Hello,

We are a small firm that fits out power-cable tunnels to order, one utility at a time. We need a robot that hangs from a rail in the tunnel crown, inspects the cable joints, and fights a fire before people can get there. We expect to build 60 a year, each with its first 2.5 m of rail and a charging point.

It must watch both sides, in heat and in picture, from the walkway up to its own height, and notice obstacles both ways. On alarm it travels at 2 m/s and releases powder from above the joint; bends may be taken at 1 m/s. Routes slope up to 10 degrees, with bends, crests and dips down to 1.5 m radius. It patrols for three hours between charges.

It carries our certified 5 kg powder extinguisher (300 mm across, 340 mm from seat to nozzle, M16 stud on top) and two aerosol canisters (40 mm body, 28 mm neck), rated at 11.5 kg in all. The main mount must hold five times that. All three must come off for inspection without opening the robot, and no single signal may fire one.

Everything must stay within 900 mm of the crown, 400 mm wide and 550 mm long. Two people lift it, so 45 kg at most, loaded. The crown has M12 anchors in pairs 136 mm apart, every 1.5 m.

Without power it must stop and hold on the slope. It must not run off the rail's end, nor fall if a wheel breaks, and we must be able to push a dead one home. The air is damp and dusty, up to 40 °C; electrical units need IP65.

It may cost us 18,000 euros to make. We are a machining and sheet-metal shop with two fitters, and we can't pay for injection moulds.

Regards

The designer's answer:

**1. What the tunnel asks of the drive**

I expect 35 kg loaded and size the running gear for 38 kg, or 373 N.
- A 10 degree slope pulls with 373 × sin 10° = 65 N. Accelerating at 0.5 m/s² adds 19 N. With rolling losses I allow 110 N.
- The extinguisher mount takes 5 × 11.5 × 9.81 = 564 N, taken as 570 N.
- In a 1.5 m bend, supports 260 mm apart stand 5 degrees off the chassis, and the rail's middle moves 130² / 3000 = 5.6 mm sideways. Crests and dips move it as much vertically.

**2. Grip that doesn't depend on weight**

Driving two of four load wheels would give 187 N × 0.6 = 112 N, barely the 110 N needed. If damp or powder halves the friction, the robot slides down the slope. A rack would not slip, but has to be bought and bent for every metre of tunnel, which the cost aim rules out.

So two 80 mm polyurethane wheels pinch the rail's web from both sides. Two springs of 123 N press each wheel with 246 N, and together they grip with 2 × 246 × 0.6 = 295 N. At half the friction, 148 N remain.

This settles the rail: an aluminium I-section, 50 × 100 mm, with a 6 mm web and 8 mm flanges. A slotted box rail would shelter the treads, but has no central web to pinch.

**3. Drive units that float in bends**

Each drive unit slides on two 10 mm rods, 9 mm each way. The bend needs 6.0 mm (5.63 mm between the bogies and 0.34 mm within each), tyre squeeze 0.6 mm and wear 1 mm.

| Item | Needed | Given |
|---|---|---|
| Torque per wheel | 110 N × 0.04 m / 2 = 2.2 N m | 0.64 × 6 × 0.95 = 3.6 N m |
| Speed | 2 m/s | 3000 / 6 = 500 rpm, 2.09 m/s |
| Reducer and coupling | 148 N × 0.04 m = 5.9 N m at full grip | 20 and 12.5 N m |

The wheel overhangs the upper 6001 bearing by 42 mm, and the bearings are 18 mm apart. Pinch and full traction together load the wheel with √(246² + 148²) = 287 N. The upper bearing then carries 287 × 60 / 18 = 957 N, and the 12 mm shaft sees 287 × 42 / 170 = 71 MPa. These bearings and a jaw coupling keep the pinch load off the reducer.

**4. Two bogies instead of fixed wheels**

Wheels fixed to the chassis would scrub at 5 degrees in every tight bend. Two bogies swivel 10 degrees each way. Each has two 52 mm load wheels on the lower flange, four guide rollers at its edges and two lift rollers beneath, one straight under each wheel. The flange can therefore tilt between wheel and roller on a crest.

The chassis plate rests on the flanges of the swivel housings, so their screws don't carry the weight. Four steel hooks reach 11 mm over the rail flange, 7 mm above it, in case a wheel, axle or swivel pin fails. The whole weight on one hook's tip bends it with 373 N × 28 mm / 260 mm³ = 40 MPa, of 235; the shock of the drop is to be tested.

**5. Stopping without power**

Each motor has a spring-applied 1.3 N m brake: 1.3 × 6 / 0.04 = 195 N at the wheel, more than its 148 N of grip. From 2.09 m/s, 25 ms of delay costs 52 mm and braking at 295 / 38 = 7.8 m/s² another 282 mm, about 335 mm in all. Down the slope it is about 430 mm. A magnet trips the limit switch 500 mm before the buffers. If nothing brakes, ½ × 38 × 2.09² = 83 J meets two 60 J buffers. Over 50 mm that is 1.7 kN, about 270 mm above the centre of gravity. It adds 1.7 × 270 / 260 / 2 = 0.9 kN to each trailing load wheel, about 1 kN in all. Down the slope the last 550 mm add 65 × 0.55 = 36 J, which leaves the buffers 1 J in hand: a sloping rail end needs stronger ones, and these loads worked out anew.

Either of two jack screws, reached through a top cover, spreads the drive wheels so that a dead robot rolls freely. On a slope it then pulls with 65 N. So each robot comes with a hand clamp: a bought spring clamp with rubber pads, which grips the rail's lower flange unless its lever is squeezed. To hold twice that pull at a friction of 0.3, its two pads must press with 130 / (2 × 0.3) = 217 N; I ask for 220 N.

**6. Extinguishers below, cameras behind them**

The powder tank hangs 75 mm ahead of the middle, which leaves room under the rear floor for cameras. It screws into a socket and discharges straight down; an aiming joint would have to carry 10 kg and add height. The canisters sit in split clamps at the front corners and come out forward. All three starters unplug below the floor. Firing needs the key, an arming signal and a fire signal.

One pan-and-tilt head would see one side at a time and add moving seals. I fix a thermal and a video camera on each side, 45 degrees down. Their 95 degree lenses see from just above horizontal to straight down. Each end has a laser scanner and an ultrasonic sensor.

**7. Frame, supply and cables**

Four 9.53 mm plates of 6061 aluminium form the box: chassis, floor and two sides. They take threads directly and need no welded frame. A 25.6 V, 15 Ah battery holds 384 Wh, or 3.8 h at an average of 100 W. It slides out through the right side.

Drivers, contactors and release board share a sealed milled pod with one gland per cable. Motor cables have slack for the slides. At the dock, sprung blades wipe under two contacts as the robot pushes the front buffers home at under 0.2 m/s. The charger gives 29.2 V and 10 A, so an empty battery takes 15 / 10 = 1.5 h at full current. It is sealed to IP65 and screwed to the back of the dock arm, so it needs no cabinet.

**8. Covers without moulds**

At 60 a year, hoods, top covers and side covers are vacuum-formed in flame-retardant PC-ABS. This asks for even walls and 3 degrees of draft. The chins and camera housing have thick seats, tabs and slots that sheet can't form, so they are printed in PA12 powder.

**Making**
- Rail: extruded, sawn, drilled in a jig, ends chamfered.
- Chassis, floor and side plates: laser-cut, then drilled and tapped in jigs.
- Bogie bases, cheeks, slides, clamps and pod: milled 6061.
- Axles, swivel pins and drive shafts: turned 42CrMo4. Wheel hubs: turned aluminium, with tyres turned from polyurethane tube and bonded on.
- Hangers, dock arm and the cranked side brackets: laser-cut and bent steel.
- Bought: servos, reducers, bearings, rollers, buffers, battery, charger, computer, sensors, extinguishers and the hand clamp, which is packed loose and isn't in the model below.

**Assembly and service**
1. Build the drive units on their rods and screw them to the chassis plate.
2. Fit motors, swivel housings and bogies, then scanners and side plates.
3. Wire and close the pod. Build up the floor with pod, battery skid, cameras and tank mount; screw it to the side plates.
4. Slide in the battery, lay the cables, then fit the covers.
5. Fit the stops and buffers at the far end, so that the robot can't roll off there. Tie the robot to its hand clamp, set on the rail, so that it can't roll back off the open end. Spread the drive wheels, run the robot onto the rail, let them close on the web again so that the brakes hold it, and fit the dock, with the charger on its arm, and the other stops and buffers.
6. Fit the extinguishers; plug in their starters last, with the key off.
7. In service, reset the spring nuts and eccentric rollers as treads wear.

**Check against the brief**

| Target | Verdict |
|---|---|
| 60 a year, no injection moulds | No moulds: met. That two fitters can build 60 a year isn't shown; their hours per robot have to be worked out. Tyres moulded onto their hubs would need two small moulds, so they are turned from bought polyurethane tube and bonded on. At full grip a drive tyre's bond takes 5.9 N m / 0.03 m = 197 N on 4900 mm², or 0.04 MPa; bond and grip have to be tested |
| 2.5 m of rail, charging point, M12 anchors | Met: 2.5 m of rail on hangers 1.5 m apart, with holes 136 mm apart. The dock carries its own charger, without which it would be no charging point. The charger's lead needs a 230 V supply at the crown |
| View of both sides; obstacles both ways | Partly missed: the cameras see from the walkway to just above their lenses, 490 mm below the crown, so joints beside the robot's upper half are out of view. Each side needs a second thermal and video camera, higher up and looking out level; they ask for more Ethernet ports and 2 × (2 + 4) = 12 W, and their housings, leads and cost have to be worked out. Sensors look both ways; their range is to be tested |
| 2 m/s | Met, 2.09 m/s |
| Powder from above the joint | Missed for joints higher than the nozzle, about 0.8 m below the crown: they need a higher outlet or another extinguisher. The buyer has to say where the joints lie; whether the powder reaches lower ones at the sides is to be tested |
| Bends at 1 m/s | To be tested. The outer wheels stay down if the centre of gravity is under 17 × 9.81 × 1.5 = 250 mm below the treads; I estimate 244 mm |
| 10 degree slope | Met, 180 N rated against 110 N |
| 1.5 m radius | Met, but in a dip the slides pass the flange with under 2 mm |
| Three hours | 3.8 h at 100 W, or 384 / 112 = 3.4 h with the upper cameras; the draw is to be tested. A pack aged below 3 × 112 = 336 Wh must be replaced |
| 11.5 kg; mount for five times that | Met; the floor sees about 11 MPa, the steel tank plate about 25 MPa, where they yield at about 240 and 235 MPa |
| Extinguishers off from outside; no single firing signal | Met; but 93 °C at the tank's own glass bulb, or fire at its heat-sensitive cord, also releases the powder, without any signal |
| 900 mm from crown, 400 wide, 550 long | Met: 802, 326 and 455 mm |
| 45 kg | Met by estimate, 35 kg |
| Stop, hold, rail end, broken wheel, pushing home | Met by calculation, except for an unbraked run down a slope, which asks for stronger buffers; stopping to be tested. At half the friction the robot reaches the buffers, which take the rest. On a slope, a freed robot must be held by hand against 65 N. Before its drive wheels are spread, it must be tied to its hand clamp, set on the rail; the clamp's hold has to be tested |
| IP65 | Battery, charger, motors, computer, Ethernet switch, cameras, scanners and ultrasonic sensors are bought to IP65 or better; pod, limit switch, tag reader, odometer head, hand switches and dock are to be tested |
| 40 °C | To be tested. I estimate 56 °C around cameras rated to 60 °C; the heat in the sealed pod has yet to be worked out |
| 18,000 euros | Not costed; parts and hours have to be priced before release. Served by the plain rail, plate frame, formed covers and bought drives |

Trade-offs I accept:
- The powder jet can't be aimed; the joints that it misses stay an open point.
- 1 mm of wear on each drive tyre costs an eighth of the pinch.
- The drive wheels press 57 mm above the springs, so friction in the slides' bushes can take part of the pinch; the grip is to be tested. The pinch must be measured at the treads, and the spring nuts reset or stronger springs fitted if it falls short.
- The camera vents must be blown clear after a discharge.
- An unbraked run into the buffers on level rail puts 1.7 kN × 87 mm = 148 N m on one pair of swivel bearings, which must then be inspected.

Open points:
- Release waits for the upper cameras, which the model below doesn't show yet.
- It also waits for the tests of the hand clamp's hold and of the tyres' bond and grip.
- Still to settle: the joints' places, buffers for sloping rail ends, the heat in the pod, the fitters' hours and the cost.

design.py (build123d, millimetres) builds the pieces and their assembly, and ends with product, the parts list, where each made piece names the folder of its shop programs. Its other words: bodies: what moves as one, the first standing still; joins: how the copies of a body hold; joints: a tree, each at 0 in the pose drawn; stops: copies that meet at the end of a range; couples: gears, screws, belts and cables; followers: pushed along until they touch; springs: their two ends; cables: drawn only; order: each copy with the way it comes from, and how far; show: about six seconds of the product at work; stands: false if it is held, hung or bolted down; mounted: what a wall, door or bench holds; pushed: stays until it is moved on; bends: pressed aside as the other moves; yearly: how many are made in a year; spec: the ratings, loads, sizes and flows of such a product; drives: what moves each axis; tools: tool points with their payload; unit: two parts of one bought reducer or screw. Part 1 of 4:

FILE: design.py
"""Rail-mounted inspection and fire-fighting robot for cable tunnels. x across the rail, y along it, z up."""

import functools
import math

from build123d import *


# Rail
RAIL_Z, RAIL_W = 630, 50  # underside, width
RAIL_H, WEB, FLANGE, RAIL_FILLET = 100, 6, 8, 3  # I-section
RAIL_FROM, RAIL_TO = -1000, 1500  # one length of the run
RAIL_CHAMFER = 0.5  # round each sawn end, for hands and tyres
HANGER_YS, HANGER_BOLT_X = (-500, 1000), 15
HANGER_W, HANGER_SPAN, HANGER_FOOT, HANGER_H, ANCHOR_X = 50, 180, 80, 70, 68  # hat bracket on M12 anchors
STOP_YS, STOP_W, STOP_L, STOP_H, STOP_BOLT = (-920, 1420), 28, 50, 44, 15  # end stops
BUFFER_D, BUFFER_X, BUFFER_BODY, BUFFER_COLLAR, BUFFER_STROKE, BUFFER_CAP = 20, 17, 100, 5, 50, 12  # hydraulic shock absorbers
BUFFER_L = BUFFER_COLLAR + BUFFER_STROKE + BUFFER_CAP
BEND_R = 1500  # the tightest bend, crest or dip of the rail

# Stock sheet and plate
PLATE, HEAVY, LID_T, LIGHT = 9.53, 4.76, 3.04, 1.9

# Frame
HALF_W, SIDE_Y, SIDE_TOP, SIDE_R = 104, 145, 600, 18  # inner face, ends, top and corners of the side plates
OUTER_W = HALF_W + PLATE
FLOOR_Z, DECK_TOP = 355, 590
FLOOR_TOP, DECK_Z = FLOOR_Z + PLATE, DECK_TOP - PLATE
FLOOR_CHAMFER = 0.5  # round the floor plate and its two openings, on both faces, for hands and cables
SIDE_WINDOW, SILL_ZS = (26, 122, 574, 6), (371, 384)  # from y, to y, top, corner; the battery slides out over the lower sill
DECK_SCREW_YS, FLOOR_SCREW_YS = (-76, -30, 30, 76), (-118, -45, 14, 134)
DECK_CORNERS = [(HALF_W, 88, 2), (88, 94, 6), (44, 150, 20), (44, 188, 12)]
DECK_OPENING = (167, 66, 12)  # for the two coupling housings

# Skin: plan sections as z, nose, half width of the face, y where the flank begins, half width, face corner, flank corner
WALL, CROWN, CROWN_R, SEAM = 3, 4, 600, 0.5
DRAFT, DRAFT_FROM = 3, 139  # the flanks beyond that y, and the roof, fall away so that the covers leave their tools
LOWER_ROWS = [(FLOOR_Z, 205, 56, 150, HALF_W, 20, 10), (414, 205, 56, 150, HALF_W, 20, 10), (434, 215, 62, 166, HALF_W, 28, 20),
              (448, 225, 66, 181, HALF_W, 35, 30), (543, 225, 66, 181, HALF_W, 35, 30)]
BROW_ROWS = [LOWER_ROWS[-1], (580, 219, 64, 172, 102, 35, 30), (610, 208, 62, 160, 100, 35, 30), (640, 186, 62, 140, 98, 35, 30),
             (670, 159, 64, 120, 95, 35, 30), (695, 132, 62, 102, 88, 30, 22)]
NOSE, ROOF_Z = LOWER_ROWS[-1][1], BROW_ROWS[-1][0]
VISOR = [(52, 434, 40), (81, 447, 6), (86, 466, 10), (116, 508, 0)]  # x, z and radius of the stepped seam between hood and chin
SLOT_W, SLOT_Z, SLOT_R, TOP_COVER_Z = 68, 620, 7, 592  # the slot for the rail, which falls 7.7 mm here on a crest
TAB_T, TAB_W, TAB_Y, CHIN_TAB_ZS = 9, 18, 134, (402, 455)  # screw tabs
HOOD_BLOCK_Z, HOOD_BLOCK_PITCH, HOOD_BLOCK_TONGUE = 522, 42, (21, 40)  # bonded into the hood
HOOD_TAB_ZS = (HOOD_BLOCK_Z - HOOD_BLOCK_PITCH / 2, HOOD_BLOCK_Z + HOOD_BLOCK_PITCH / 2)
TOP_TAB_Y, TOP_TAB_Z, TOP_BLOCK_L, TOP_BLOCK_TOP = 108, 584, 24, 614  # bonded into the top cover
BLISTER, BLISTER_XS, BLISTER_Z, ACCESS_D = (96, 58, 22), (84, 97), 657, 10  # room for the drive wheel in bends; the hole for a key
INSERT_D = 5  # M4 inserts are melted into nylon
WINDOW_L, WINDOW_H, WINDOW_Z, WINDOW_T, WINDOW_RS = 134, 28, 522, 3, (18, 8)  # the last: its lower and upper corners
PANE_H, PANE_END, BOND = 40, 6, 0.05  # the pane is bonded behind the opening
COVER_L, COVER_H, COVER_Z, COVER_T, COVER_RISE, COVER_RIM, COVER_R = 278, 224, 478, 2, 10, 17, 14  # length and wall
COVER_SCREWS = [(y, z) for y in (-131, 131) for z in (-90, 90)] + [(0, -104), (0, 104)]

# Sensor panel and the recess behind it
PANEL_Y, PANEL_T, LEG_T = 203, 5, 10
PANEL_X, BAR_X, TOE_X, RECESS_X = 57, 46, 47, 36
PANEL_TOP, SHOULDER_Z, OPENING_Z, HEEL_Z, TOE_Z, SHOULDER_R = 439, 412, 403, 361, 352, 7
PANEL_SCREWS = [(x, z) for x in (-46, 46) for z in (375, 403)]
SLAB_T, RECESS_Y, RECESS_TOP = 5, 164, 415  # depth of the recess
SONAR_D, SONAR_X, SONAR_Z, SONAR_EAR, SONAR_EAR_T = 15, 10, 429, 28, 3.5
CONTACT_X, CONTACT_Y, CONTACT_L = 10, 180, 42
CONTACT_STUD, BOOT_D, BOOT_H, LUG_T, LUG_L = 18, 15, 18, 1, 20  # the poles are 8 apart, and each has a boot
BUTTON_D, BUTTON_Z, MUSHROOM_D, MUSHROOM_OUT, SWITCH_D, SWITCH_Z = 22, 381, 40, 27, 16, 388  # stop button and key switch

# Bogies
BOGIE_Y, SWIVEL = 130, 10
BASE_X, BASE_Y, BASE_Z, BASE_H = 47, 29, 594, 32
BASE_TOP = BASE_Z + BASE_H
CHANNEL_X, BASE_FLOOR, ARM_Y = 26.5, 9, 38  # the channel in which the lift rollers run
SWIVEL_D, SWIVEL_OD, SWIVEL_B, SWIVEL_Z = 17, 40, 12, 565  # a pair of bearings 7203, sunk through the chassis plate
SWIVEL_TOP, SWIVEL_SEAT = SWIVEL_Z + 2 * SWIVEL_B, SWIVEL_OD - 0.02  # the seat is N7
CUP_D, CUP_LIP, CUP_LIP_D, CUP_SKIRT, CUP_FLANGE_D, CUP_FLANGE_T, CUP_PCD = 48, 3, 34, 5, 68, 6, 57  # their housing
CUP_GROOVE_D, CUP_GROOVE_W, CUP_CLIP_T = 42.5, 1.85, 1.75  # DIN 472 for a 40 bore
STOP_PIN, STOP_PIN_D, STOP_PIN_IN, STOP_SLOT_W = (38, 22), 8, 10, 8.6
CHEEK_X, CHEEK_T, CHEEK_Y, CHEEK_R, CHEEK_SCREW_Y = 32, 12, 18, 13, 10
TYRE_SET = 0.2  # what a tyre gives under its load
WHEEL_D, WHEEL_W, WHEEL_X, HUB_D, HUB_BOSS_D, HUB_L, HUB_LIP = 52, 18, 8, 42, 34, 21.5, 2
AXLE_Z, AXLE_D, AXLE_OD, AXLE_B = RAIL_Z + FLANGE + WHEEL_D / 2 - TYRE_SET, 10, 26, 8  # bearing 6000
CLIP_GROOVE_D, CLIP_GROOVE_W, CLIP_T = 27.2, 1.3, 1.2  # DIN 472 for a 26 bore
AXLE_SEAT, HUB_BORE = HUB_LIP + 2 * AXLE_B, AXLE_OD - 0.01  # the bore is M7
AXLE_GRIP = CHEEK_X + CHEEK_T - WHEEL_X
# Each bogie has two pairs of guide rollers, fore and aft of its swivel, and a lift roller straight under each load wheel.
# The flange can so tilt between wheel and roller: by 5 degrees on the tightest crest or dip, which presses the treads 0.2 mm more.
# Between the bogies it then rises or sinks 5.6 mm, for which hooks, drive wheels and slides leave room.
# All stand on eccentric hubs, which take up the rail's tolerance and the treads' wear; the treads are set to press by GUIDE_SET and LIFT_SET.
# Bends are run at 1 m/s, at which the weight alone keeps all load wheels down; at full speed a lift roller would take 280 N.
ROLLER_D, ROLLER_W, ROLLER_COLLAR, ROLLER_HEX, ECCENTRIC = 26, 10, 1.5, 2.5, 0.8
ROLLER_H = ROLLER_COLLAR + ROLLER_W + ROLLER_HEX
GUIDE_Y, GUIDE_SET, LIFT_SET = 32, 0.2, 0.2
GUIDE_X, LIFT_Z = RAIL_W / 2 - GUIDE_SET + ROLLER_D / 2, RAIL_Z + LIFT_SET - ROLLER_D / 2
HOOK_Y, HOOK_SCREW_XS = 72.5, (41, 53)  # the hooks stand on the chassis plate, and so back up wheels, axles and swivel pins
HOOK_CORNERS = [(36, DECK_TOP, 0), (58, DECK_TOP, 0), (58, 606, 8), (46, 657, 6), (14, 657, 2), (14, 645, 2), (36, 645, 4)]
ODOMETER = (0, -19.5)  # from the axle
STOP_REACH = STOP_L / 2 + BUFFER_L + BOGIE_Y + WHEEL_D / 2
BUFFER_MEETS = (STOP_YS[0] + STOP_REACH, STOP_YS[1] - STOP_REACH)  # where the load wheels meet the buffers
TRAVEL = (BUFFER_MEETS[0] - BUFFER_STROKE, BUFFER_MEETS[1] + BUFFER_STROKE)

# Dock. The robot is docked when it has pushed the front buffers home, so that even an unbraked run can't strike the dock:
# its two blades wipe under the charging contacts, and their tips then still stand 4 mm from the back of the recess.
DOCK_Y = TRAVEL[0] - CONTACT_Y  # where the contacts then stand
DOCK_W, DOCK_BACK, DOCK_HEAD, DOCK_FOOT, DOCK_Z, DOCK_BOLT = 50, 83, 35, 45, 358, 23  # a bent strip under the rail: its back from the contacts, its legs from its back
DOCK_BLOCK, DOCK_SCREW_X = (44, 34, 20), 15
DOCK_BLOCK_Y = DOCK_Y - DOCK_BACK + DOCK_FOOT - DOCK_BLOCK[1] / 2
BLADE_W, BLADE_T, BLADE_SET, BLADE_IN, BLADE_OVER, BLADE_RAMP = 10, 0.8, 2.5, 12, 4, (8, 4.5)  # each blade is bent down by BLADE_SET, and presses with 6 N
BLADE_Z = RECESS_TOP - CONTACT_L + BLADE_SET
CHARGER, CHARGER_Z, CHARGER_SCREW = (140, 175, 65), 527.5, 60  # on the back of the dock arm, below the rail's end

# Drive units
DRIVE_D, DRIVE_W, DRIVE_HUB_D, DRIVE_HUB_L, DRIVE_Z = 80, 26, 60, 28, 647
DRIVE_X = WEB / 2 + DRIVE_D / 2
SHAFT_D, SHAFT_OD, SHAFT_B, SHAFT_GAP, COLLAR_D = 12, 28, 8, 10, 16  # bearing 6001
SLIDE_X, SLIDE_Y, SLIDE_Z, SLIDE_H, SLIDE_LIP_D = 30, 43, 594, 28.5, 24
SLIDE_BOSS_D, SLIDE_BOSS_H = 31, 32  # only the bearings' boss stands higher, beside the flange
PINCH = 9  # a bend of 1.5 m asks 6.0, the tyre's squeeze 0.6 and its wear 1
EAR_T, EAR_Y, TIE_Y, TIE_Z = 16, 64, 56, 604
JACK_Z, JACK_L, JACK_GAP = 616, 45, 10  # either jack screw, run home through the top cover, lifts both wheels off the web: a dead robot can then be pushed
ROD_D, ROD_Y, ROD_Z, ROD_IN, BUSH_D, BUSH_L = 10, 34, 610, 8, 12, 15
BLOCK_T, BLOCK_Y, BLOCK_H, BLOCK_SCREW_Y = 13, 45, 31, 15
BLOCK_X = DRIVE_X + SLIDE_X + PINCH
SPRING_D, SPRING_WIRE, SPRING_COILS, SPRING_FREE, SPRING_FITTED = 16, 2.2, 10, 58, 42  # 7.7 N/mm and 123 N each, set by the lock nuts
SPIGOT_H, HOUSING_D, HOUSING_H, HOUSING_WEB = 3, 60, 59, 4
GEAR_PILOT, GEAR_PCD, GEAR_L, GEAR_RATIO, GEAR_SHAFT, GEAR_SHAFT_L = 40, 52, 66, 6, 14, 30  # planetary reducer, frame 60
MOTOR_W, MOTOR_PILOT, MOTOR_PCD, MOTOR_FLANGE = 60, 50, 70, 8  # servo flange 60
STATOR_END, BRAKE_END, MOTOR_L = 50, 82, 101
POWER_PLUG, ENCODER_PLUG = (38, -20), (48.5, -86)  # x and z where the cables leave
KEY_W, KEY_L, KEY_DEEP, KEY_HIGH = 4, 18, 2.5, 1.8  # DIN 6885 for a 12 shaft
LOWER_BEARING_Z = SLIDE_Z + SPIGOT_H
UPPER_BEARING_Z = LOWER_BEARING_Z + SHAFT_B + SHAFT_GAP
GEAR_Z = SLIDE_Z - HOUSING_H
COUPLING_HUB, COUPLING_GAP = 11, 13  # jaw coupling, size 14: each shaft ends flush with its hub, and the spider lies between
MOTOR_Z, COUPLING_Z, COUPLING_L = GEAR_Z - GEAR_L, GEAR_Z + GEAR_SHAFT_L - COUPLING_HUB, 2 * COUPLING_HUB + COUPLING_GAP
SHAFT_Z, SHAFT_TOP, KEY_Z = GEAR_Z + GEAR_SHAFT_L + COUPLING_GAP, DRIVE_Z + DRIVE_HUB_L - 0.5, DRIVE_Z + 11

# Pod, in its own frame: y up, z from the back wall to the lid
POD_W, POD_H, POD_D, POD_Y = 180, 150, 67, -43
POD_BACK, POD_SIDE, POD_SILL, POD_HEAD, POD_R = 10, 5, 12, 12, 10.5
POD_TOP = FLOOR_TOP + POD_H
GASKET_T, REBATE_W, REBATE_H = 3, 3, 2  # the lid shuts on metal and squeezes the foam by a third
LID_SCREWS = [(x, y) for x in (-84, -31.5, 31.5, 84) for y in (-POD_H / 2 + 5, POD_H / 2 - 5)]
POD_FEET = [(x, z) for x in (-82, 82) for z in (12, 34)]
# One gland for each cable: its x, its row, and its thread. M20 clamps 10 to 14 mm, M16 5 to 10 mm, M12 3 to 6 mm.
GLAND_ROWS, GLAND_PITCHES, MOTOR_GLAND_X = (23, 48), (25, 21), 70
GLANDS = {name: (column * GLAND_PITCHES[row], row, d) for name, column, row, d in (
    ("left encoder", -3, 0, 12), ("switch", -2, 0, 12), ("plus", -1, 0, 16), ("minus", 0, 0, 16), ("computer", 1, 0, 12), ("reader", 2, 0, 12), ("right encoder", 3, 0, 12),
    ("left starter", -2, 1, 12), ("stop", -1, 1, 12), ("limit", 0, 1, 12), ("odometer", 1, 1, 12), ("right starters", 2, 1, 12))}
GLANDS |= {"left motor": (-MOTOR_GLAND_X, 1, 20), "right motor": (MOTOR_GLAND_X, 1, 20)}
UNIT_T, UNIT_TOP = 25, 18  # 45 mm stay free between the units and the glands, for plugs and bends
UNITS = {"Servo driver": ((44, 72), [(x, UNIT_TOP - 36) for x in (-62, 62)]), "Contactor": ((26, 28), [(x, UNIT_TOP - 14) for x in (-17.5, 17.5)]),
         "Fuse block": ((62, 20), [(0, -51)])}  # face, places
COMPUTER, COMPUTER_Y = (144, 70, 34), -19  # sealed, on the outside of the lid
COMPUTER_PORTS = {"uplink": (-62, 12), "battery": (-45, 8), "front sonar": (-30, 8), "front antenna": (-4, 6), "front scanner": (12, 12), "pod": (30, 12),
                  "rear sonar": (46, 8), "rear antenna": (60, 6)}  # x and thread
COMPUTER_SCREWS = [(x, y) for x in (-50, 50) for y in (-25, 25)]
LID_SEAL_D, LID_SEAL_BORE, LID_SEAL_T = 7, 4.5, 1  # a bonded seal under each of these screws, which pass the lid inside its gasket
BOARD_W, BOARD_H, BOARD_Y, BOARD_T, POST_L = 120, 80, 0, 1.6, 30
BOARD_HOLES = [(x, y) for x in (-34.5, 34.5) for y in (-35, 14)]
LOWER_PLUG_XS, SIDE_PLUG_YS, READER_HEADER_X = (-54, -43, 4, 20), (23, 10), 54  # the other upper headers stand under their glands
BOARD_PEGS = [(GLANDS[name][0], 34.8) for name in ("left starter", "right starters")]  # of the starters' headers

# Battery and sensors
BATTERY, BATTERY_Y, SKID_T, PAD_T, PAD_SET, STAY_X, STRAP_W = (166, 82, 160), 78, 8, 3, 2.5, 92, 24
BATTERY_Z = FLOOR_TOP + SKID_T
BATTERY_TOP, HANDLE, HANDLE_Z = BATTERY_Z + BATTERY[2], (28, 70, 7), 70  # the handle's reach, width and bar
BATTERY_PORTS = {"plus": (-66, 26, 16), "minus": (-42, 26, 16), "charge": (66, 26, 16), "key": (44, 26, 8), "bus": (-70, -28, 8)}  # x, y and thread
TRAY, TRAY_OUT = (BATTERY[0] + 2, BATTERY[1] + 2), (103, 48)  # the pack's case varies by a millimetre; half sizes of frame and skid
TRAY_EAR, TRAY_SCREW = (85, 55), (96, 48.5)
STRAP_Z, STAY_L, STAY_THREAD = BATTERY_TOP + PAD_SET, 200, 24
SCANNER, SCANNER_Y, SCANNER_SCREW_X, SCANNER_PLUG_X = (90, 34, 30), 178, 30, 12
BRACKET_W, BRACKET_SCREW, BRACKET_FOOT = 80, (33, 170.5), 490
# An antenna hangs under each plastic hood, out beyond the metal of the frame; the hoods' silver paint has a mica pigment, and no metal
SMA_Z, SMA_D, SMA_FLATS, SMA_TAIL, ANTENNA_OUT, ANTENNA_L, ANTENNA_D = 499, 6, 8, 12, 20, 47, 8
CAMERA_W, CAMERA_H, CAMERA_AT, CAMERA_TILT, CAMERA_SCREW, LENS_D = 30, 40, (52, 313), 45, 11, 18  # x and z of a camera's face
VIDEO_Y, THERMAL_Y, CASE_ROOM, CASE_EAR, CASE_SCREW_X = 111, 145, (66, 301, 17), (12, 4), 30  # the room's half width, floor and length past a camera's axis
CASE_YS = (VIDEO_Y - CASE_ROOM[2] - WALL, THERMAL_Y + CASE_ROOM[2] + WALL)
# Cooling air enters by slots in the camera housing's bottom and end walls, which also drain it, and rises with the leads into the rear bay
VENTS, VENT_W, VENT_PITCH, BOTTOM_VENT_L, END_VENT_L, END_VENT_Z = 9, 4, 8, 56, 36, 325
CAMERA_SLOT, CAMERA_SLOT_Y, CAMERA_LEAD = (56, 62), 131, (6, 6)  # the lead leaves beside the camera's axis, by a boot of that length
HUB, HUB_AT, HUB_SCREW_Y, HUB_PORT_YS, HUB_PORT_ZS = (30, 46, 110), (-57, 151), 14, (-12, 12), (44, 68, 92)  # the Ethernet switch
READER, READER_Y, READER_SCREW_X = (40, 22, 33), 77, 14
PLUG_IN, PLUG_GAP, PLUG_LS = 6, 3, {6: 16, 8: 22, 12: 28}  # round connectors, each keyed, with a coupling nut
ELBOWS = {8: (13, 13), 16: (19, 22)}  # angled ones: the cable's height and the boot's reach

# Tank and its mount
TANK_D, TANK_Y, TANK_Z, SHELL_H, SHELL_HOLE = 300, -75, 102, 112, 45
HEAD_CROWN, HEAD_SLOPE, HEAD_KNUCKLE = 300, 22, 55  # a torispherical head
TANK_TOP, POWDER_H = TANK_Z + 2 * SHELL_H, 110
NECK_D, NECK_H, NECK_THREAD, NECK_SEAT_D, NECK_SEAT_H, NECK_FLARE = 55, 24, 36, 37.8, 4, 12  # thread and seat
VALVE_AF, VALVE_H, VALVE_NOSE, VALVE_IN, VALVE_RELIEF_D, OUTLET_THREAD = 46, 30, 4.5, 18, 33, 20
VALVE_Z, GAUGE_DROP, GAUGE_TURN, GAUGE_D = TANK_Z - NECK_H, 17, -120, 30
TANK_PLATE_R, TANK_PLATE_X, TANK_BOLT, TANK_PLATE_LIP = 104, 78, 60, (45, 122)  # the lip under the recess: half width, reach
SOCKET_D, SOCKET_H, SOCKET_PILOT, SOCKET_RISE, BOSS_D, STUD_D, STUD_L = 44, 12, 30, 12, 76, 16, 24
TANK_PLATE_Z = FLOOR_Z - HEAVY
BOSS_H = round(TANK_PLATE_Z - SOCKET_H - TANK_TOP, 2)
WING_Y, WING_W, WING_XS, WING_RISE, WING_SCREW_XS = -98, 26, (80, 129, 143, 163), 26, (87, 98)
CAN_D, CAN_X, CAN_Y, CAN_Z, CAN_H = 40, 95, -198, 331, 72
CAN_NECK_D, CAN_NECK_H, CAN_CAP, JET_TURNS = 28, 16, (2, 5, 13), (-35, 0, 35)  # the cap's rim, cone and flat; its ports all point away from the tank
CLAMP_D, CLAMP_TAB, LUG_X, LUG_Y = 42, 6, 32, 14
CLAMP_GAP, HEEL_W, PINCH_SCREW_X = 0.8, 5, 21  # the cap rests on its heel, and its screw draws it onto the neck
CLAMP_SCREWS = [(-33, 22), (-21, 36)]  # from the cylinder's axis
OUTLET, OUTLET_AT, LEFT_OUTLET_AT, LEFT_OUTLET_H = (26, 20, 14), (98, -133), (-92, -133), 4
OUTLET_SCREWS, OUTLET_PORTS = [(x, 6.5) for x in (-9, 9)], [(x, -4) for x in (-6.5, 6.5)]

PITCH = {3: 0.5, 4: 0.7, 5: 0.8, 6: 1, 8: 1.25, 10: 1.5, 12: 1.75, 16: 2}
CLEAR = {3: 3.4, 4: 4.5, 5: 5.5, 6: 6.6, 8: 9, 12: 13.5}
UP, DOWN, RIGHT, LEFT, AFT, FORE = (0, 0, 1), (0, 0, -1), (1, 0, 0), (-1, 0, 0), (0, 1, 0), (0, -1, 0)


# ---------------------------------------------------------------- outlines and holes

def blend(before, corner, after, radius):
    """Start, middle and end of the arc that rounds a corner."""
    u, v = (before - corner).normalized(), (after - corner).normalized()
    half = math.radians(u.get_angle(v)) / 2
    run = radius / math.tan(half)
    return corner + u * run, corner + (u + v).normalized() * (radius / math.sin(half) - radius), corner + v * run


def outline(corners, plane=Plane.XY):
    """A face within corners (u, v) or (u, v, radius)."""
    points = [Vector(c[0], c[1]) for c in corners]
    arcs = [blend(points[k - 1], p, points[(k + 1) % len(points)], c[2]) if len(c) > 2 and c[2] else (p, p, p)
            for k, (p, c) in enumerate(zip(points, corners))]
    edges = []
    for arc, following in zip(arcs, arcs[1:] + arcs[:1]):
        if arc[0] != arc[2]:
            edges.append(Edge.make_three_point_arc(*arc))
        edges.append(Edge.make_line(arc[2], following[0]))
    return plane * Face(Wire(edges))


def both_sides(half):
    """The corners of the right half, followed by their mirror images."""
    return half + [(-c[0], *c[1:]) for c in reversed(half) if c[0]]


def both_ends(quarter):
    """The corners of an outline that is symmetric about both axes, from one quarter."""
    return both_sides([(c[0], -c[1], *c[2:]) for c in reversed(quarter)] + quarter)


def strip(line, thickness):
    """The section of a bent sheet whose middle runs through line; the inner bend radius is one thickness."""
    points, sides = [Vector(*p) for p in line], []
    for side in (1, -1):
        corners = []
        for k, p in enumerate(points):
            u = (p - points[k - 1]).normalized() if k else (points[1] - p).normalized()
            v = (points[k + 1] - p).normalized() if k < len(points) - 1 else u
            shift = Vector(-u.Y - v.Y, u.X + v.X) * (side * thickness / 2 / (1 + u.dot(v)))
            turn = u.cross(v).Z * side
            corners.append(((p + shift).X, (p + shift).Y, 0 if abs(turn) < 1e-6 else thickness * (1 if turn > 0 else 2)))
        sides.append(corners)
    return outline(sides[0] + sides[1][::-1], Plane.XZ)


def beside(corners, depth):
    """The corners of an open line that turns left, moved that far to its left."""
    points, out = [Vector(c[0], c[1]) for c in corners], []
    for k, p in enumerate(points):
        u = (p - points[k - 1]).normalized() if k else (points[1] - p).normalized()
        v = (points[k + 1] - p).normalized() if k < len(points) - 1 else u
        q = p + Vector(-u.Y - v.Y, u.X + v.X) * (depth / (1 + u.dot(v)))
        out.append((q.X, q.Y, max(corners[k][2] - depth, 0)))
    return out


def sleeve(outer, bore, length, edge=0.3):
    """Half section of a plain ring with broken edges."""
    a, b = bore / 2, outer / 2
    return [(a + edge, 0), (b - edge, 0), (b, edge), (b, length - edge), (b - edge, length), (a + edge, length), (a, length - edge), (a, edge)]


def on_circle(pcd, count=4, first=45):
    return [(pcd / 2 * math.cos(math.radians(first + 360 * k / count)), pcd / 2 * math.sin(math.radians(first + 360 * k / count))) for k in range(count)]


def drilled(at, along, d, depth, through=True, **more):
    return dict(at=at, along=along, d=d, depth=depth, through=through, **more)


def tapped(at, along, size, depth, through=False, pitch=None):
    """A thread of that depth; a blind one is drilled three pitches deeper."""
    pitch = pitch or PITCH[size]
    return drilled(at, along, round(size - pitch + 0.001, 1), depth + (0 if through else 3 * pitch), through, tap=size, tap_depth=depth, pitch=pitch)


def bore_section(hole):
    """Half section of a hole, from its mouth at z = 0 inward."""
    r, depth = hole["d"] / 2, hole["depth"]
    points = [(r, 0), (r, depth)]
    if "tap" in hole:
        major = hole["tap"] / 2
        points = [(major, 0), (major, hole["tap_depth"])] + ([] if hole["through"] else [(r, hole["tap_depth"]), (r, depth)])
    if "countersink" in hole:
        points = [(hole["countersink"] / 2, 0), (r, hole["countersink"] / 2 - r), (r, depth)]
    return [(0, 0), *points, (0, depth + (0 if hole["through"] else 0.6 * r))]


def cut_holes(holes):
    """Cuts a list of holes into the part that is being built."""
    tools = [Plane(h["at"], z_dir=h["along"]) * Solid.revolve(outline(bore_section(h), Plane.XZ), 360, Axis.Z) for h in holes]
    add(tools, mode=Mode.SUBTRACT)


def turned(profile, holes=()):
    """A round piece from its half section (radius, z)."""
    with BuildPart() as part:
        revolve(outline(profile, Plane.XZ), Axis.Z)
        if holes:
            cut_holes(holes)
    return part.part


def block(x, y, z, mode=Mode.ADD):
    """A box between the given limits, in the part that is being built."""
    with Locations((min(x), min(y), min(z))):
        Box(abs(x[1] - x[0]), abs(y[1] - y[0]), abs(z[1] - z[0]), align=Align.MIN, mode=mode)


def rod(d, z, at=(0, 0), mode=Mode.ADD):
    """An upright cylinder between two heights, in the part that is being built."""
    with Locations((*at, sum(z) / 2)):
        Cylinder(d / 2, abs(z[1] - z[0]), mode=mode)


def hexagon(flats, z, mode=Mode.ADD):
    extrude(outline(on_circle(flats / math.cos(math.radians(30)), 6, 0), Plane.XY.offset(z[0])), z[1] - z[0], dir=UP, mode=mode)


# ---------------------------------------------------------------- rail

RAIL_CORNERS = [(x, y + RAIL_H / 2, r) for x, y, r in both_ends([(WEB / 2, RAIL_H / 2 - FLANGE, RAIL_FILLET), (RAIL_W / 2, RAIL_H / 2 - FLANGE, 1),
        (RAIL_W / 2, RAIL_H / 2, 1)])]
# Tags slow the robot before each end. Should it miss them, a magnet latches the limit switch STOP_RUN before the buffers: from 2.09 m/s, and after 25 ms in which
# the brakes fall in, the tyres stop 38 kg in 340 mm, or 430 mm down a slope of 10 degrees. Two buffers take 120 J, against 83 J with no braking at all, at 1.7 kN
SLOW_RUN, STOP_RUN = 1150, 500
TAG_YS = (BUFFER_MEETS[0] + SLOW_RUN + READER_Y, BUFFER_MEETS[1] - SLOW_RUN + READER_Y)
MAGNET_YS = (BUFFER_MEETS[0] + STOP_RUN - READER_Y, BUFFER_MEETS[1] - STOP_RUN - READER_Y)
TAG_D, MAGNET_D, TAG_T = 10, 6, 3
RAIL_HOLES = ([drilled((x, y, RAIL_H), DOWN, CLEAR[6], FLANGE) for y in HANGER_YS for x in (-HANGER_BOLT_X, HANGER_BOLT_X)]
              + [drilled((x, DOCK_Y - DOCK_BACK + DOCK_BOLT, 0), UP, CLEAR[6], FLANGE) for x in (-HANGER_BOLT_X, HANGER_BOLT_X)]
              + [drilled((WEB / 2, y, AXLE_Z - RAIL_Z + z), LEFT, CLEAR[6], WEB) for y in STOP_YS for z in (-STOP_BOLT, STOP_BOLT)]
              + [drilled((0, y, 0), UP, d + 0.1, TAG_T, False) for d, ys in ((MAGNET_D, MAGNET_YS), (TAG_D, TAG_YS)) for y in ys])


def make_rail():
    with BuildPart() as part:
        extrude(outline(RAIL_CORNERS, Plane.XZ.offset(-RAIL_FROM)), RAIL_TO - RAIL_FROM, dir=AFT)
        chamfer(part.faces().filter_by(Plane.XZ).edges(), RAIL_CHAMFER)
        cut_holes(RAIL_HOLES)
    return part.part


HANGER_LINE = both_sides([(HANGER_FOOT / 2, HEAVY / 2), (HANGER_FOOT / 2, HANGER_H), (HANGER_SPAN / 2, HANGER_H)])
HANGER_LINE = HANGER_LINE[3:] + HANGER_LINE[:3]
HANGER_HOLES = ([drilled((x, 0, HEAVY), DOWN, CLEAR[6], HEAVY) for x in (-HANGER_BOLT_X, HANGER_BOLT_X)]
                + [drilled((x, 0, HANGER_H + HEAVY / 2), DOWN, CLEAR[12], HEAVY) for x in (-ANCHOR_X, ANCHOR_X)])


def make_rail_hanger():
    with BuildPart() as part:
        extrude(strip(HANGER_LINE, HEAVY), HANGER_W / 2, both=True)
        cut_holes(HANGER_HOLES)
    return part.part


STOP_HOLES = ([drilled((STOP_W, 0, z), LEFT, CLEAR[6], STOP_W) for z in (-STOP_BOLT, STOP_BOLT)]
              + [tapped((BUFFER_X - WEB / 2, STOP_L / 2, 0), FORE, BUFFER_D, STOP_L, True, 1.5)])


def make_end_stop():
    with BuildPart() as part:
        Box(STOP_W, STOP_L, STOP_H, align=(Align.MIN, Align.CENTER, Align.CENTER))
        cut_holes(STOP_HOLES)
    return part.part


DOCK_DROP = RAIL_Z - DOCK_Z
DOCK_LINE = [(DOCK_HEAD, -HEAVY / 2), (0, -HEAVY / 2), (0, HEAVY / 2 - DOCK_DROP), (DOCK_FOOT, HEAVY / 2 - DOCK_DROP)]
DOCK_HOLES = ([drilled((DOCK_BOLT, y, 0), DOWN, CLEAR[6], HEAVY) for y in (-HANGER_BOLT_X, HANGER_BOLT_X)]
             + [drilled((DOCK_FOOT - DOCK_BLOCK[1] / 2, y, -DOCK_DROP), UP, CLEAR[5], HEAVY) for y in (-DOCK_SCREW_X, DOCK_SCREW_X)]
             + [drilled((HEAVY / 2, 0, CHARGER_Z + z - RAIL_Z), LEFT, CLEAR[5], HEAVY) for z in (-CHARGER_SCREW, CHARGER_SCREW)])


def make_dock_arm():
    with BuildPart() as part:
        extrude(strip(DOCK_LINE, HEAVY), DOCK_W / 2, both=True)
        cut_holes(DOCK_HOLES)
    return part.part



BASE_CORNERS = both_ends([(BASE_X, ARM_Y, 6), (CHANNEL_X, ARM_Y, 3), (CHANNEL_X, BASE_Y, 5)])
CHEEK_SCREWS, CHEEK_WELL_D, CHEEK_WELL_H = [(s * (CHEEK_X + CHEEK_T / 2), y) for s in (1, -1) for y in (-CHEEK_SCREW_Y, CHEEK_SCREW_Y)], 10, 7
BASE_HOLES = ([tapped((s * GUIDE_X, e * (GUIDE_Y - ECCENTRIC), BASE_H), DOWN, 6, 13) for s in (1, -1) for e in (1, -1)]
              + [drilled((0, 0, BASE_FLOOR), DOWN, SWIVEL_D, BASE_FLOOR, ream=True)]
              + [drilled((x, y, BASE_H), DOWN, CLEAR[5], BASE_H) for x, y in CHEEK_SCREWS]
              + [drilled((*STOP_PIN, 0), UP, STOP_PIN_D, STOP_PIN_IN + 0.5, False)]
              + [drilled((s * BASE_X, s * ECCENTRIC, LIFT_Z - BASE_Z), (-s, 0, 0), CLEAR[6], BASE_X - CHANNEL_X) for s in (1, -1)])
LEAD_IN = 0.5


def make_bogie_base():
    with BuildPart() as part:
        extrude(outline(BASE_CORNERS), BASE_H, dir=UP)
        block((-CHANNEL_X, CHANNEL_X), (-ARM_Y, ARM_Y), (BASE_FLOOR, BASE_H), Mode.SUBTRACT)
        for at in CHEEK_SCREWS:
            rod(CHEEK_WELL_D, (0, CHEEK_WELL_H), at, Mode.SUBTRACT)
        cut_holes(BASE_HOLES)
    return part.part


CUP_TOP, CUP_SEAT = 2 * SWIVEL_B + CUP_LIP, DECK_Z - SWIVEL_Z
CUP_PROFILE = [(SWIVEL_SEAT / 2 + LEAD_IN, -CUP_SKIRT), (CUP_D / 2 - LEAD_IN, -CUP_SKIRT), (CUP_D / 2, LEAD_IN - CUP_SKIRT), (CUP_D / 2, CUP_SEAT - CUP_FLANGE_T),
               (CUP_FLANGE_D / 2, CUP_SEAT - CUP_FLANGE_T), (CUP_FLANGE_D / 2, CUP_SEAT), (CUP_D / 2, CUP_SEAT), (CUP_D / 2, CUP_TOP - LEAD_IN), (CUP_D / 2 - LEAD_IN, CUP_TOP),
               (CUP_LIP_D / 2, CUP_TOP), (CUP_LIP_D / 2, 2 * SWIVEL_B), (SWIVEL_SEAT / 2, 2 * SWIVEL_B), (SWIVEL_SEAT / 2, 0), (CUP_GROOVE_D / 2, 0),
               (CUP_GROOVE_D / 2, -CUP_GROOVE_W), (SWIVEL_SEAT / 2, -CUP_GROOVE_W), (SWIVEL_SEAT / 2, LEAD_IN - CUP_SKIRT)]
CUP_HOLES = [drilled((x, y, CUP_SEAT - CUP_FLANGE_T), UP, CLEAR[4], CUP_FLANGE_T) for x, y in on_circle(CUP_PCD)]


def make_swivel_housing():
    """The chassis plate rests on its flange, and its lip on the bearings: no screw carries the robot's weight."""
    return turned(CUP_PROFILE, CUP_HOLES)


AXLE_UP = AXLE_Z - BASE_TOP
CHEEK_CORNERS = both_sides([(CHEEK_Y, 0), (CHEEK_Y, AXLE_UP + CHEEK_R, CHEEK_R)])
CHEEK_HOLES = ([drilled((0, AXLE_UP, CHEEK_T), DOWN, AXLE_D, CHEEK_T, ream=True), tapped((ODOMETER[0], AXLE_UP + ODOMETER[1], CHEEK_T), DOWN, 8, CHEEK_T, True, 1)]
               + [tapped((x, 0, CHEEK_T / 2), AFT, 5, 12) for x in (-CHEEK_SCREW_Y, CHEEK_SCREW_Y)])


def make_bogie_cheek():
    with BuildPart() as part:
        extrude(outline(CHEEK_CORNERS), CHEEK_T, dir=UP)
        cut_holes(CHEEK_HOLES)
    return part.part


HOOK_OUTLINE = [(x, z - DECK_TOP, r) for x, z, r in HOOK_CORNERS]
HOOK_HOLES = [tapped((x, 0, PLATE / 2), AFT, 5, 12) for x in HOOK_SCREW_XS]


def make_catch_hook():
    with BuildPart() as part:
        extrude(outline(HOOK_OUTLINE), PLATE, dir=UP)
        cut_holes(HOOK_HOLES)
    return part.part


def headed_pin(head, head_h, d, length, thread, thread_l, relief):
    """Half section of a pin: its head below z = 0, a bearing seat, a relief and a thread for the lock nut."""
    seat, root, tip = d / 2 - 0.005, thread / 2 - 0.72 * PITCH[thread], length + thread_l
    return [(0, -head_h), (head / 2 - 0.5, -head_h), (head / 2, 0.5 - head_h), (head / 2, 0), (seat, 0), (seat, length - 0.5), (seat - 0.5, length), (root, length),
            (root, length + relief), (thread / 2, length + relief), (thread / 2, tip - 1), (thread / 2 - 1, tip), (0, tip)]


PIN_L, PIN_THREAD, PIN_THREAD_L, PIN_RELIEF = BASE_Z + BASE_FLOOR - SWIVEL_Z - 0.5, 12, 20, 3
PIN_PROFILE = headed_pin(24, 3, SWIVEL_D, PIN_L, PIN_THREAD, PIN_THREAD_L, PIN_RELIEF)
AXLE_L, AXLE_THREAD, AXLE_THREAD_L, AXLE_RELIEF = AXLE_GRIP - HUB_LIP - 0.5, 8, 13, 2
AXLE_PROFILE = headed_pin(14.5, 2.5, AXLE_D, AXLE_L, AXLE_THREAD, AXLE_THREAD_L, AXLE_RELIEF)
PIN_SOCKET, AXLE_SOCKET, SOCKET_DEPTH, CHIP_ROOM = 8, 5, 4, 1.5  # a hexagon key holds each pin while its lock nut is tightened
SWIVEL_SPACER_PROFILE = sleeve(25, SWIVEL_D + 0.2, BASE_Z - SWIVEL_TOP)
AXLE_SPACER_PROFILE = sleeve(14.5, 10.2, CHEEK_X - WHEEL_X - AXLE_SEAT)
LOAD_HUB_PROFILE = [(11, 0), (HUB_D / 2, 0), (HUB_D / 2, WHEEL_W), (HUB_BOSS_D / 2, WHEEL_W), (HUB_BOSS_D / 2, HUB_L - LEAD_IN), (HUB_BOSS_D / 2 - LEAD_IN, HUB_L),
                    (HUB_BORE / 2 + LEAD_IN, HUB_L), (HUB_BORE / 2, HUB_L - LEAD_IN), (HUB_BORE / 2, AXLE_SEAT + CLIP_GROOVE_W),
                    (CLIP_GROOVE_D / 2, AXLE_SEAT + CLIP_GROOVE_W),
                    (CLIP_GROOVE_D / 2, AXLE_SEAT), (HUB_BORE / 2, AXLE_SEAT), (HUB_BORE / 2, HUB_LIP), (11, HUB_LIP)]


def tyre(outer, bore, width):
    return [(bore / 2, 0), (outer / 2, 0, 1), (outer / 2, width, 1), (bore / 2, width)]


def socket_pin(profile, flats):
    """A headed pin with a hexagon socket, broached in a drilled hole."""
    top = profile[0][1]
    with BuildPart() as part:
        revolve(outline(profile, Plane.XZ), Axis.Z)
        cut_holes([drilled((0, 0, top), UP, flats, SOCKET_DEPTH + CHIP_ROOM, False)])
        hexagon(flats + 0.05, (top, top + SOCKET_DEPTH), Mode.SUBTRACT)
    return part.part


def make_swivel_pin():
    return socket_pin(PIN_PROFILE, PIN_SOCKET)


def make_swivel_spacer():
    return turned(SWIVEL_SPACER_PROFILE)


def make_wheel_axle():
    return socket_pin(AXLE_PROFILE, AXLE_SOCKET)


def make_axle_spacer():
    return turned(AXLE_SPACER_PROFILE)


def make_load_wheel_hub():
    return turned(LOAD_HUB_PROFILE)


def make_load_wheel_tyre():
    """Turned from polyurethane tube, with room for the adhesive in its bore."""
    return turned(tyre(WHEEL_D, HUB_D + 2 * BOND, WHEEL_W))



SLIDE_CORNERS = [(c[0], -c[1], c[2]) for c in reversed([(SLIDE_X, SLIDE_Y, 2), (EAR_T - SLIDE_X, SLIDE_Y, 5), (EAR_T - SLIDE_X, EAR_Y, 2), (-SLIDE_X, EAR_Y, 2)])]
SLIDE_CORNERS += [(x, -y, r) for x, y, r in reversed(SLIDE_CORNERS)]
SLIDE_SEAT_H, HEAD_WELL_D, HEAD_WELL_H = UPPER_BEARING_Z + SHAFT_B - SLIDE_Z, 10, 7.5
SLIDE_HOLES = ([drilled((x, y, 0), UP, CLEAR[5], SLIDE_H) for x, y in on_circle(GEAR_PCD)]
               + [drilled((SLIDE_X, y, ROD_Z - SLIDE_Z), LEFT, BUSH_D, 2 * SLIDE_X, ream=True) for y in (-ROD_Y, ROD_Y)]
               + [drilled((-SLIDE_X, TIE_Y, TIE_Z - SLIDE_Z), RIGHT, CLEAR[6], EAR_T)]
               + [tapped((-SLIDE_X, -TIE_Y, z - SLIDE_Z), RIGHT, 6, EAR_T, True) for z in (TIE_Z, JACK_Z)])


def make_pinch_slide():
    with BuildPart() as part:
        extrude(outline(SLIDE_CORNERS), SLIDE_H, dir=UP)
        rod(SLIDE_BOSS_D, (SLIDE_H, SLIDE_BOSS_H))
        rod(SHAFT_OD, (0, SLIDE_SEAT_H), mode=Mode.SUBTRACT)
        rod(SLIDE_LIP_D, (0, SLIDE_BOSS_H), mode=Mode.SUBTRACT)
        chamfer(part.edges().filter_by(GeomType.CIRCLE).filter_by(lambda e: abs(e.radius - SHAFT_OD / 2) < 0.01).sort_by(Axis.Z)[0], LEAD_IN)
        for at in on_circle(GEAR_PCD):
            rod(HEAD_WELL_D, (SLIDE_H - HEAD_WELL_H, SLIDE_H), at, Mode.SUBTRACT)
        cut_holes(SLIDE_HOLES)
    return part.part


BLOCK_CORNERS = both_sides([(BLOCK_Y, 0), (BLOCK_Y, BLOCK_H, 8)])
BLOCK_HOLES = ([drilled((x, ROD_Z - DECK_TOP, BLOCK_T), DOWN, ROD_D, ROD_IN + 0.5, False, ream=True) for x in (-ROD_Y, ROD_Y)]
               + [drilled((x, BLOCK_H, BLOCK_T / 2), FORE, CLEAR[5], BLOCK_H) for x in (-BLOCK_SCREW_Y, BLOCK_SCREW_Y)])


def make_rod_block():
    with BuildPart() as part:
        extrude(outline(BLOCK_CORNERS), BLOCK_T, dir=UP)
        cut_holes(BLOCK_HOLES)
    return part.part


SHAFT_L, SHAFT_SEAT, SHAFT_SHOULDER = SHAFT_TOP - SHAFT_Z, SHAFT_D / 2 - 0.005, LOWER_BEARING_Z - SHAFT_Z
SHAFT_PROFILE = [(0, 0), (SHAFT_SEAT - LEAD_IN, 0), (SHAFT_SEAT, LEAD_IN), (SHAFT_SEAT, SHAFT_SHOULDER - 5), (COLLAR_D / 2, SHAFT_SHOULDER - 5),
                 (COLLAR_D / 2, SHAFT_SHOULDER),
                 (SHAFT_SEAT, SHAFT_SHOULDER), (SHAFT_SEAT, SHAFT_L - LEAD_IN), (SHAFT_SEAT - LEAD_IN, SHAFT_L), (0, SHAFT_L)]
SHAFT_END_HOLE = tapped((0, 0, SHAFT_L), DOWN, 5, 12)


def key_face(x):
    return Plane((x, 0, KEY_Z - SHAFT_Z), x_dir=UP, z_dir=RIGHT)


def make_drive_shaft():
    with BuildPart() as part:
        revolve(outline(SHAFT_PROFILE, Plane.XZ), Axis.Z)
        with BuildSketch(key_face(SHAFT_D / 2 - KEY_DEEP)):
            SlotOverall(KEY_L, KEY_W)
        extrude(amount=SHAFT_D, mode=Mode.SUBTRACT)
        cut_holes([SHAFT_END_HOLE])
    return part.part


INNER_SPACER_PROFILE = sleeve(COLLAR_D, 12.2, SHAFT_GAP)
OUTER_SPACER_PROFILE = sleeve(SHAFT_OD - 0.1, 24, SHAFT_GAP)
WHEEL_SPACER_PROFILE = sleeve(COLLAR_D, 12.2, DRIVE_Z - UPPER_BEARING_Z - SHAFT_B)
DRIVE_HUB_PROFILE = sleeve(DRIVE_HUB_D, SHAFT_D + 0.02, DRIVE_HUB_L, LEAD_IN)
HOUSING_PROFILE = [(GEAR_PILOT / 2 + LEAD_IN, 0), (HOUSING_D / 2 - 0.3, 0), (HOUSING_D / 2, 0.3), (HOUSING_D / 2, HOUSING_H), (SHAFT_OD / 2 - 0.02, HOUSING_H),
                   (SHAFT_OD / 2 - 0.02, HOUSING_H + SPIGOT_H - LEAD_IN), (SHAFT_OD / 2 - 0.02 - LEAD_IN, HOUSING_H + SPIGOT_H), (11.5, HOUSING_H + SPIGOT_H),
                   (11.5, HOUSING_H - HOUSING_WEB), (GEAR_PILOT / 2 + 0.02, HOUSING_H - HOUSING_WEB), (GEAR_PILOT / 2 + 0.02, LEAD_IN)]
CLAMP_SCREW_ZS = (5, COUPLING_L - 5)
HOUSING_HOLES = ([drilled((x, y, 0), UP, CLEAR[5], HOUSING_H) for x, y in on_circle(GEAR_PCD)]
                 + [drilled((HOUSING_D / 2, 0, COUPLING_Z - GEAR_Z + z), LEFT, 12, 13) for z in CLAMP_SCREW_ZS])  # a key reaches the coupling through these two


def make_inner_bearing_spacer():
    return turned(INNER_SPACER_PROFILE)


def make_outer_bearing_spacer():
    return turned(OUTER_SPACER_PROFILE)


def make_wheel_spacer():
    return turned(WHEEL_SPACER_PROFILE)


def make_drive_wheel_hub():
    with BuildPart() as part:
        revolve(outline(DRIVE_HUB_PROFILE, Plane.XZ), Axis.Z)
        block((0, SHAFT_D / 2 + KEY_HIGH), (-KEY_W / 2, KEY_W / 2), (0, DRIVE_HUB_L), Mode.SUBTRACT)
    return part.part


def make_drive_wheel_tyre():
    return turned(tyre(DRIVE_D, DRIVE_HUB_D + 2 * BOND, DRIVE_W))


def make_coupling_housing():
    return turned(HOUSING_PROFILE, HOUSING_HOLES)


def make_pinch_spring():
    with BuildPart() as part:
        rod(SPRING_D, (0, SPRING_FITTED))
        rod(SPRING_D - 2 * SPRING_WIRE, (0, SPRING_FITTED), mode=Mode.SUBTRACT)
    return part.part

# ---------------------------------------------------------------- frame

def stop_slot(end):
    """The arc slot in which the bogie's stop pin runs."""
    reach, bearing = math.hypot(*STOP_PIN), math.degrees(math.atan2(STOP_PIN[1], STOP_PIN[0])) + (0 if end < 0 else 180)
    swing = SWIVEL - math.degrees((STOP_SLOT_W - STOP_PIN_D) / 2 / reach)
    with BuildSketch() as sketch:
        with BuildLine():
            arc = CenterArc((0, end * BOGIE_Y), reach, bearing - swing, 2 * swing, mode=Mode.PRIVATE)
        SlotArc(arc, STOP_SLOT_W)
    return sketch.sketch


def deck_face():
    with BuildSketch() as sketch:
        add(outline(both_ends(DECK_CORNERS)))
        RectangleRounded(*DECK_OPENING, mode=Mode.SUBTRACT)
        for end in (-1, 1):
            add(stop_slot(end), mode=Mode.SUBTRACT)
        with Locations((0, -BOGIE_Y), (0, BOGIE_Y)):
            Circle(CUP_D / 2 + 0.15, mode=Mode.SUBTRACT)
    return sketch.sketch


DECK_HOLES = ([tapped((x, e * BOGIE_Y + y, PLATE), DOWN, 4, PLATE, True) for e in (1, -1) for x, y in on_circle(CUP_PCD)]
              + [tapped((s * (BLOCK_X + BLOCK_T / 2), y, PLATE), DOWN, 5, PLATE, True) for s in (1, -1) for y in (-BLOCK_SCREW_Y, BLOCK_SCREW_Y)]
              + [tapped((s * BRACKET_SCREW[0], e * BRACKET_SCREW[1], PLATE), DOWN, 4, PLATE, True) for s in (1, -1) for e in (1, -1)]
              + [drilled((s * x, y, PLATE), DOWN, CLEAR[5], PLATE) for s in (1, -1) for x in HOOK_SCREW_XS for y in (-HOOK_Y, HOOK_Y)]
              + [drilled((x, y, PLATE), DOWN, CLEAR[3] if x else 12, PLATE) for x in (-READER_SCREW_X, 0, READER_SCREW_X) for y in (-READER_Y, READER_Y)]
              + [tapped((s * HALF_W, y, PLATE / 2), (-s, 0, 0), 5, 13) for s in (1, -1) for y in DECK_SCREW_YS])


def make_chassis_plate():
    with BuildPart() as part:
        extrude(deck_face(), PLATE, dir=UP)
        cut_holes(DECK_HOLES)
    return part.part


def side_face():
    y0, y1, top, corner = SIDE_WINDOW
    with BuildSketch() as sketch:
        add(outline(both_sides([(SIDE_Y, 0), (SIDE_Y, SIDE_TOP - FLOOR_TOP, SIDE_R)])))
        for end, sill in zip((1, -1), SILL_ZS):
            with Locations((end * (y0 + y1) / 2, (sill + top) / 2 - FLOOR_TOP)):
                RectangleRounded(y1 - y0, top - sill, corner, mode=Mode.SUBTRACT)
    return sketch.sketch


TAB_SCREWS = [(s * TAB_Y, z) for s in (1, -1) for z in HOOD_TAB_ZS + CHIN_TAB_ZS] + [(s * TOP_TAB_Y, TOP_TAB_Z) for s in (1, -1)]
SIDE_HOLES = ([drilled((y, DECK_Z + PLATE / 2 - FLOOR_TOP, PLATE), DOWN, CLEAR[5], PLATE, countersink=11.2) for y in DECK_SCREW_YS]
              + [drilled((y, z - FLOOR_TOP, PLATE), DOWN, CLEAR[4], PLATE, countersink=9) for y, z in TAB_SCREWS]
              + [tapped((y, COVER_Z + z - FLOOR_TOP, PLATE), DOWN, 4, PLATE, True) for y, z in COVER_SCREWS]
              + [tapped((y, 0, PLATE / 2), AFT, 5, 13) for y in FLOOR_SCREW_YS])


def make_side_plate():
    with BuildPart() as part:
        extrude(side_face(), PLATE, dir=UP)
        cut_holes(SIDE_HOLES)
    return part.part


FLOOR_EDGE = [(OUTER_W, SIDE_Y - SEAM, 2), (100, SIDE_Y - SEAM, 2), (53, PANEL_Y - SLAB_T - 1, 2)]
FLOOR_NOTCH = [(RECESS_X + WALL + 1, PANEL_Y - SLAB_T - 1, 2), (RECESS_X + WALL + 1, RECESS_Y - SLAB_T - 1, 1)]  # for the front recess
FLOOR_CORNERS = both_sides([(x, -y, r) for x, y, r in reversed(FLOOR_EDGE + FLOOR_NOTCH)] + FLOOR_EDGE)
TANK_BOLTS = [(x, TANK_Y + y) for x in (-TANK_BOLT, TANK_BOLT) for y in (-TANK_BOLT, TANK_BOLT)]
CLAMP_BOLTS = [(s * (CAN_X + x), CAN_Y + y) for s in (1, -1) for x, y in CLAMP_SCREWS]
CASE_SCREWS = [(x, y) for x in (-CASE_SCREW_X, CASE_SCREW_X) for y in (CASE_YS[0] - CASE_EAR[0] / 2, CASE_YS[1] + CASE_EAR[0] / 2)]
TRAY_SCREWS = [(s * TRAY_SCREW[0], e * TRAY_SCREW[1]) for s in (1, -1) for e in (1, -1)]
OUTLET_LEAD = (OUTLET_AT[0] + OUTLET_PORTS[0][0], OUTLET_AT[1] + OUTLET_PORTS[0][1])
FLOOR_HOLES = ([drilled((s * (HALF_W + PLATE / 2), s * y, 0), UP, CLEAR[5], PLATE) for s in (1, -1) for y in FLOOR_SCREW_YS]
               + [drilled((x, POD_Y - z, 0), UP, CLEAR[5], PLATE, countersink=11.2) for x, z in POD_FEET]
               + [tapped((x, y, 0), UP, 8, PLATE, True) for x, y in TANK_BOLTS]
               + [tapped((x, y, 0), UP, 4, PLATE, True) for x, y in CLAMP_BOLTS + CASE_SCREWS]
               + [tapped((s * x, WING_Y, 0), UP, 5, PLATE, True) for s in (1, -1) for x in WING_SCREW_XS]
               + [drilled((x, BATTERY_Y, 0), UP, CLEAR[6], PLATE) for x in (-STAY_X, STAY_X)]
               + [tapped((x, BATTERY_Y + y, 0), UP, 4, PLATE, True) for x, y in TRAY_SCREWS]
               + [drilled((HUB_AT[0], HUB_AT[1] + y, 0), UP, CLEAR[5], PLATE, countersink=11.2) for y in (-HUB_SCREW_Y, HUB_SCREW_Y)]
               + [tapped((OUTLET_AT[0] + x, OUTLET_AT[1] + y, 0), UP, 3, PLATE, True) for x, y in OUTLET_SCREWS]
               + [drilled((*OUTLET_LEAD, 0), UP, 6.5, PLATE), tapped((*LEFT_OUTLET_AT, 0), UP, 10, PLATE, True, 1)])


def floor_face():
    with BuildSketch() as sketch:
        add(outline(FLOOR_CORNERS))
        with Locations((0, TANK_Y)):
            Circle(SOCKET_PILOT / 2 + 4, mode=Mode.SUBTRACT)
        with Locations((0, CAMERA_SLOT_Y)):
            RectangleRounded(*CAMERA_SLOT, 6, mode=Mode.SUBTRACT)
    return sketch.sketch


def make_floor_plate():
    with BuildPart() as part:
        extrude(floor_face(), PLATE, dir=UP)
        chamfer(part.faces().filter_by(Plane.XY).edges(), FLOOR_CHAMFER)
        cut_holes(FLOOR_HOLES)
    return part.part


# ---------------------------------------------------------------- skin and covers

def plan_corners(z, nose, face, flank, half, face_r, flank_r):
    """A quarter of one section of the skin: a straight flank that ends in its draft, a slanted corner and a crowned face."""
    apex, straight = nose + CROWN_R * (1 / math.cos(math.radians(CROWN)) - 1), min(DRAFT_FROM, flank - 18)
    return [(half, straight, 60), (half - (flank - straight) * math.tan(math.radians(DRAFT)), flank, flank_r),
            (face, apex - face * math.tan(math.radians(CROWN)), face_r), (0, apex, CROWN_R)]


def plan(row):
    return outline(both_ends(plan_corners(*row)), Plane.XY.offset(row[0]))


def inset(row, ahead, across):
    z, nose, face, flank, half, face_r, flank_r = row
    return z, nose - ahead, face - across / 2.5, flank - ahead + across / 1.7, half - across, face_r - across, flank_r - across


@functools.cache
def skin(wall=0):
    """The housing's outer body or, with a wall, the room inside it."""
    lower = [inset((row[0] + wall * rise, *row[1:]), wall, wall) for row, rise in zip(LOWER_ROWS, (-1, 0.3, 0.35, 0.35, 0))]
    brow = [inset(row, wall * lean, wall) for row, lean in zip(BROW_ROWS, (1, 1.03, 1.13, 1.28, 1.34, 1.36))]
    with BuildPart() as part:
        loft([plan(row) for row in lower], ruled=True)
        loft([plan(row) for row in brow])
        extrude(outline(both_sides([(OUTER_W, 0), (OUTER_W, ROOF_Z - wall - OUTER_W * math.tan(math.radians(DRAFT))), (0, ROOF_Z - wall)]), Plane.XZ), NOSE + 1,
                both=True, mode=Mode.INTERSECT)
    return part.part


def visor_face(side):
    """Seen along the rail: all that lies above (1) or below (-1) the seam between hood and chin; the hood's has the slot for the rail."""
    gap, edge = SEAM / 2 * side, VISOR[-1][0] - SEAM / 2 * side
    seam = [(x - gap, z + gap, r) for x, z, r in VISOR]
    if side < 0:
        return outline(both_sides(seam + [(edge, FLOOR_Z - 20, 0)]), Plane.XZ.offset(SIDE_Y + SEAM))
    return outline(both_sides(seam + [(edge, ROOF_Z, 0), (SLOT_W / 2, ROOF_Z, 0), (SLOT_W / 2, SLOT_Z, SLOT_R)]), Plane.XZ.offset(SIDE_Y + SEAM))


def window_face():
    corners = [(WINDOW_L / 2, WINDOW_Z + s * WINDOW_H / 2, r) for s, r in zip((-1, 1), WINDOW_RS)]
    return outline(both_sides(corners), Plane.XZ.offset(NOSE))


def make_hood():
    with BuildPart() as part:
        add(skin())
        extrude(visor_face(1), NOSE, dir=FORE, mode=Mode.INTERSECT)
        add(skin(WALL), mode=Mode.SUBTRACT)
        extrude(window_face(), 30, dir=AFT, mode=Mode.SUBTRACT)
    return part.part
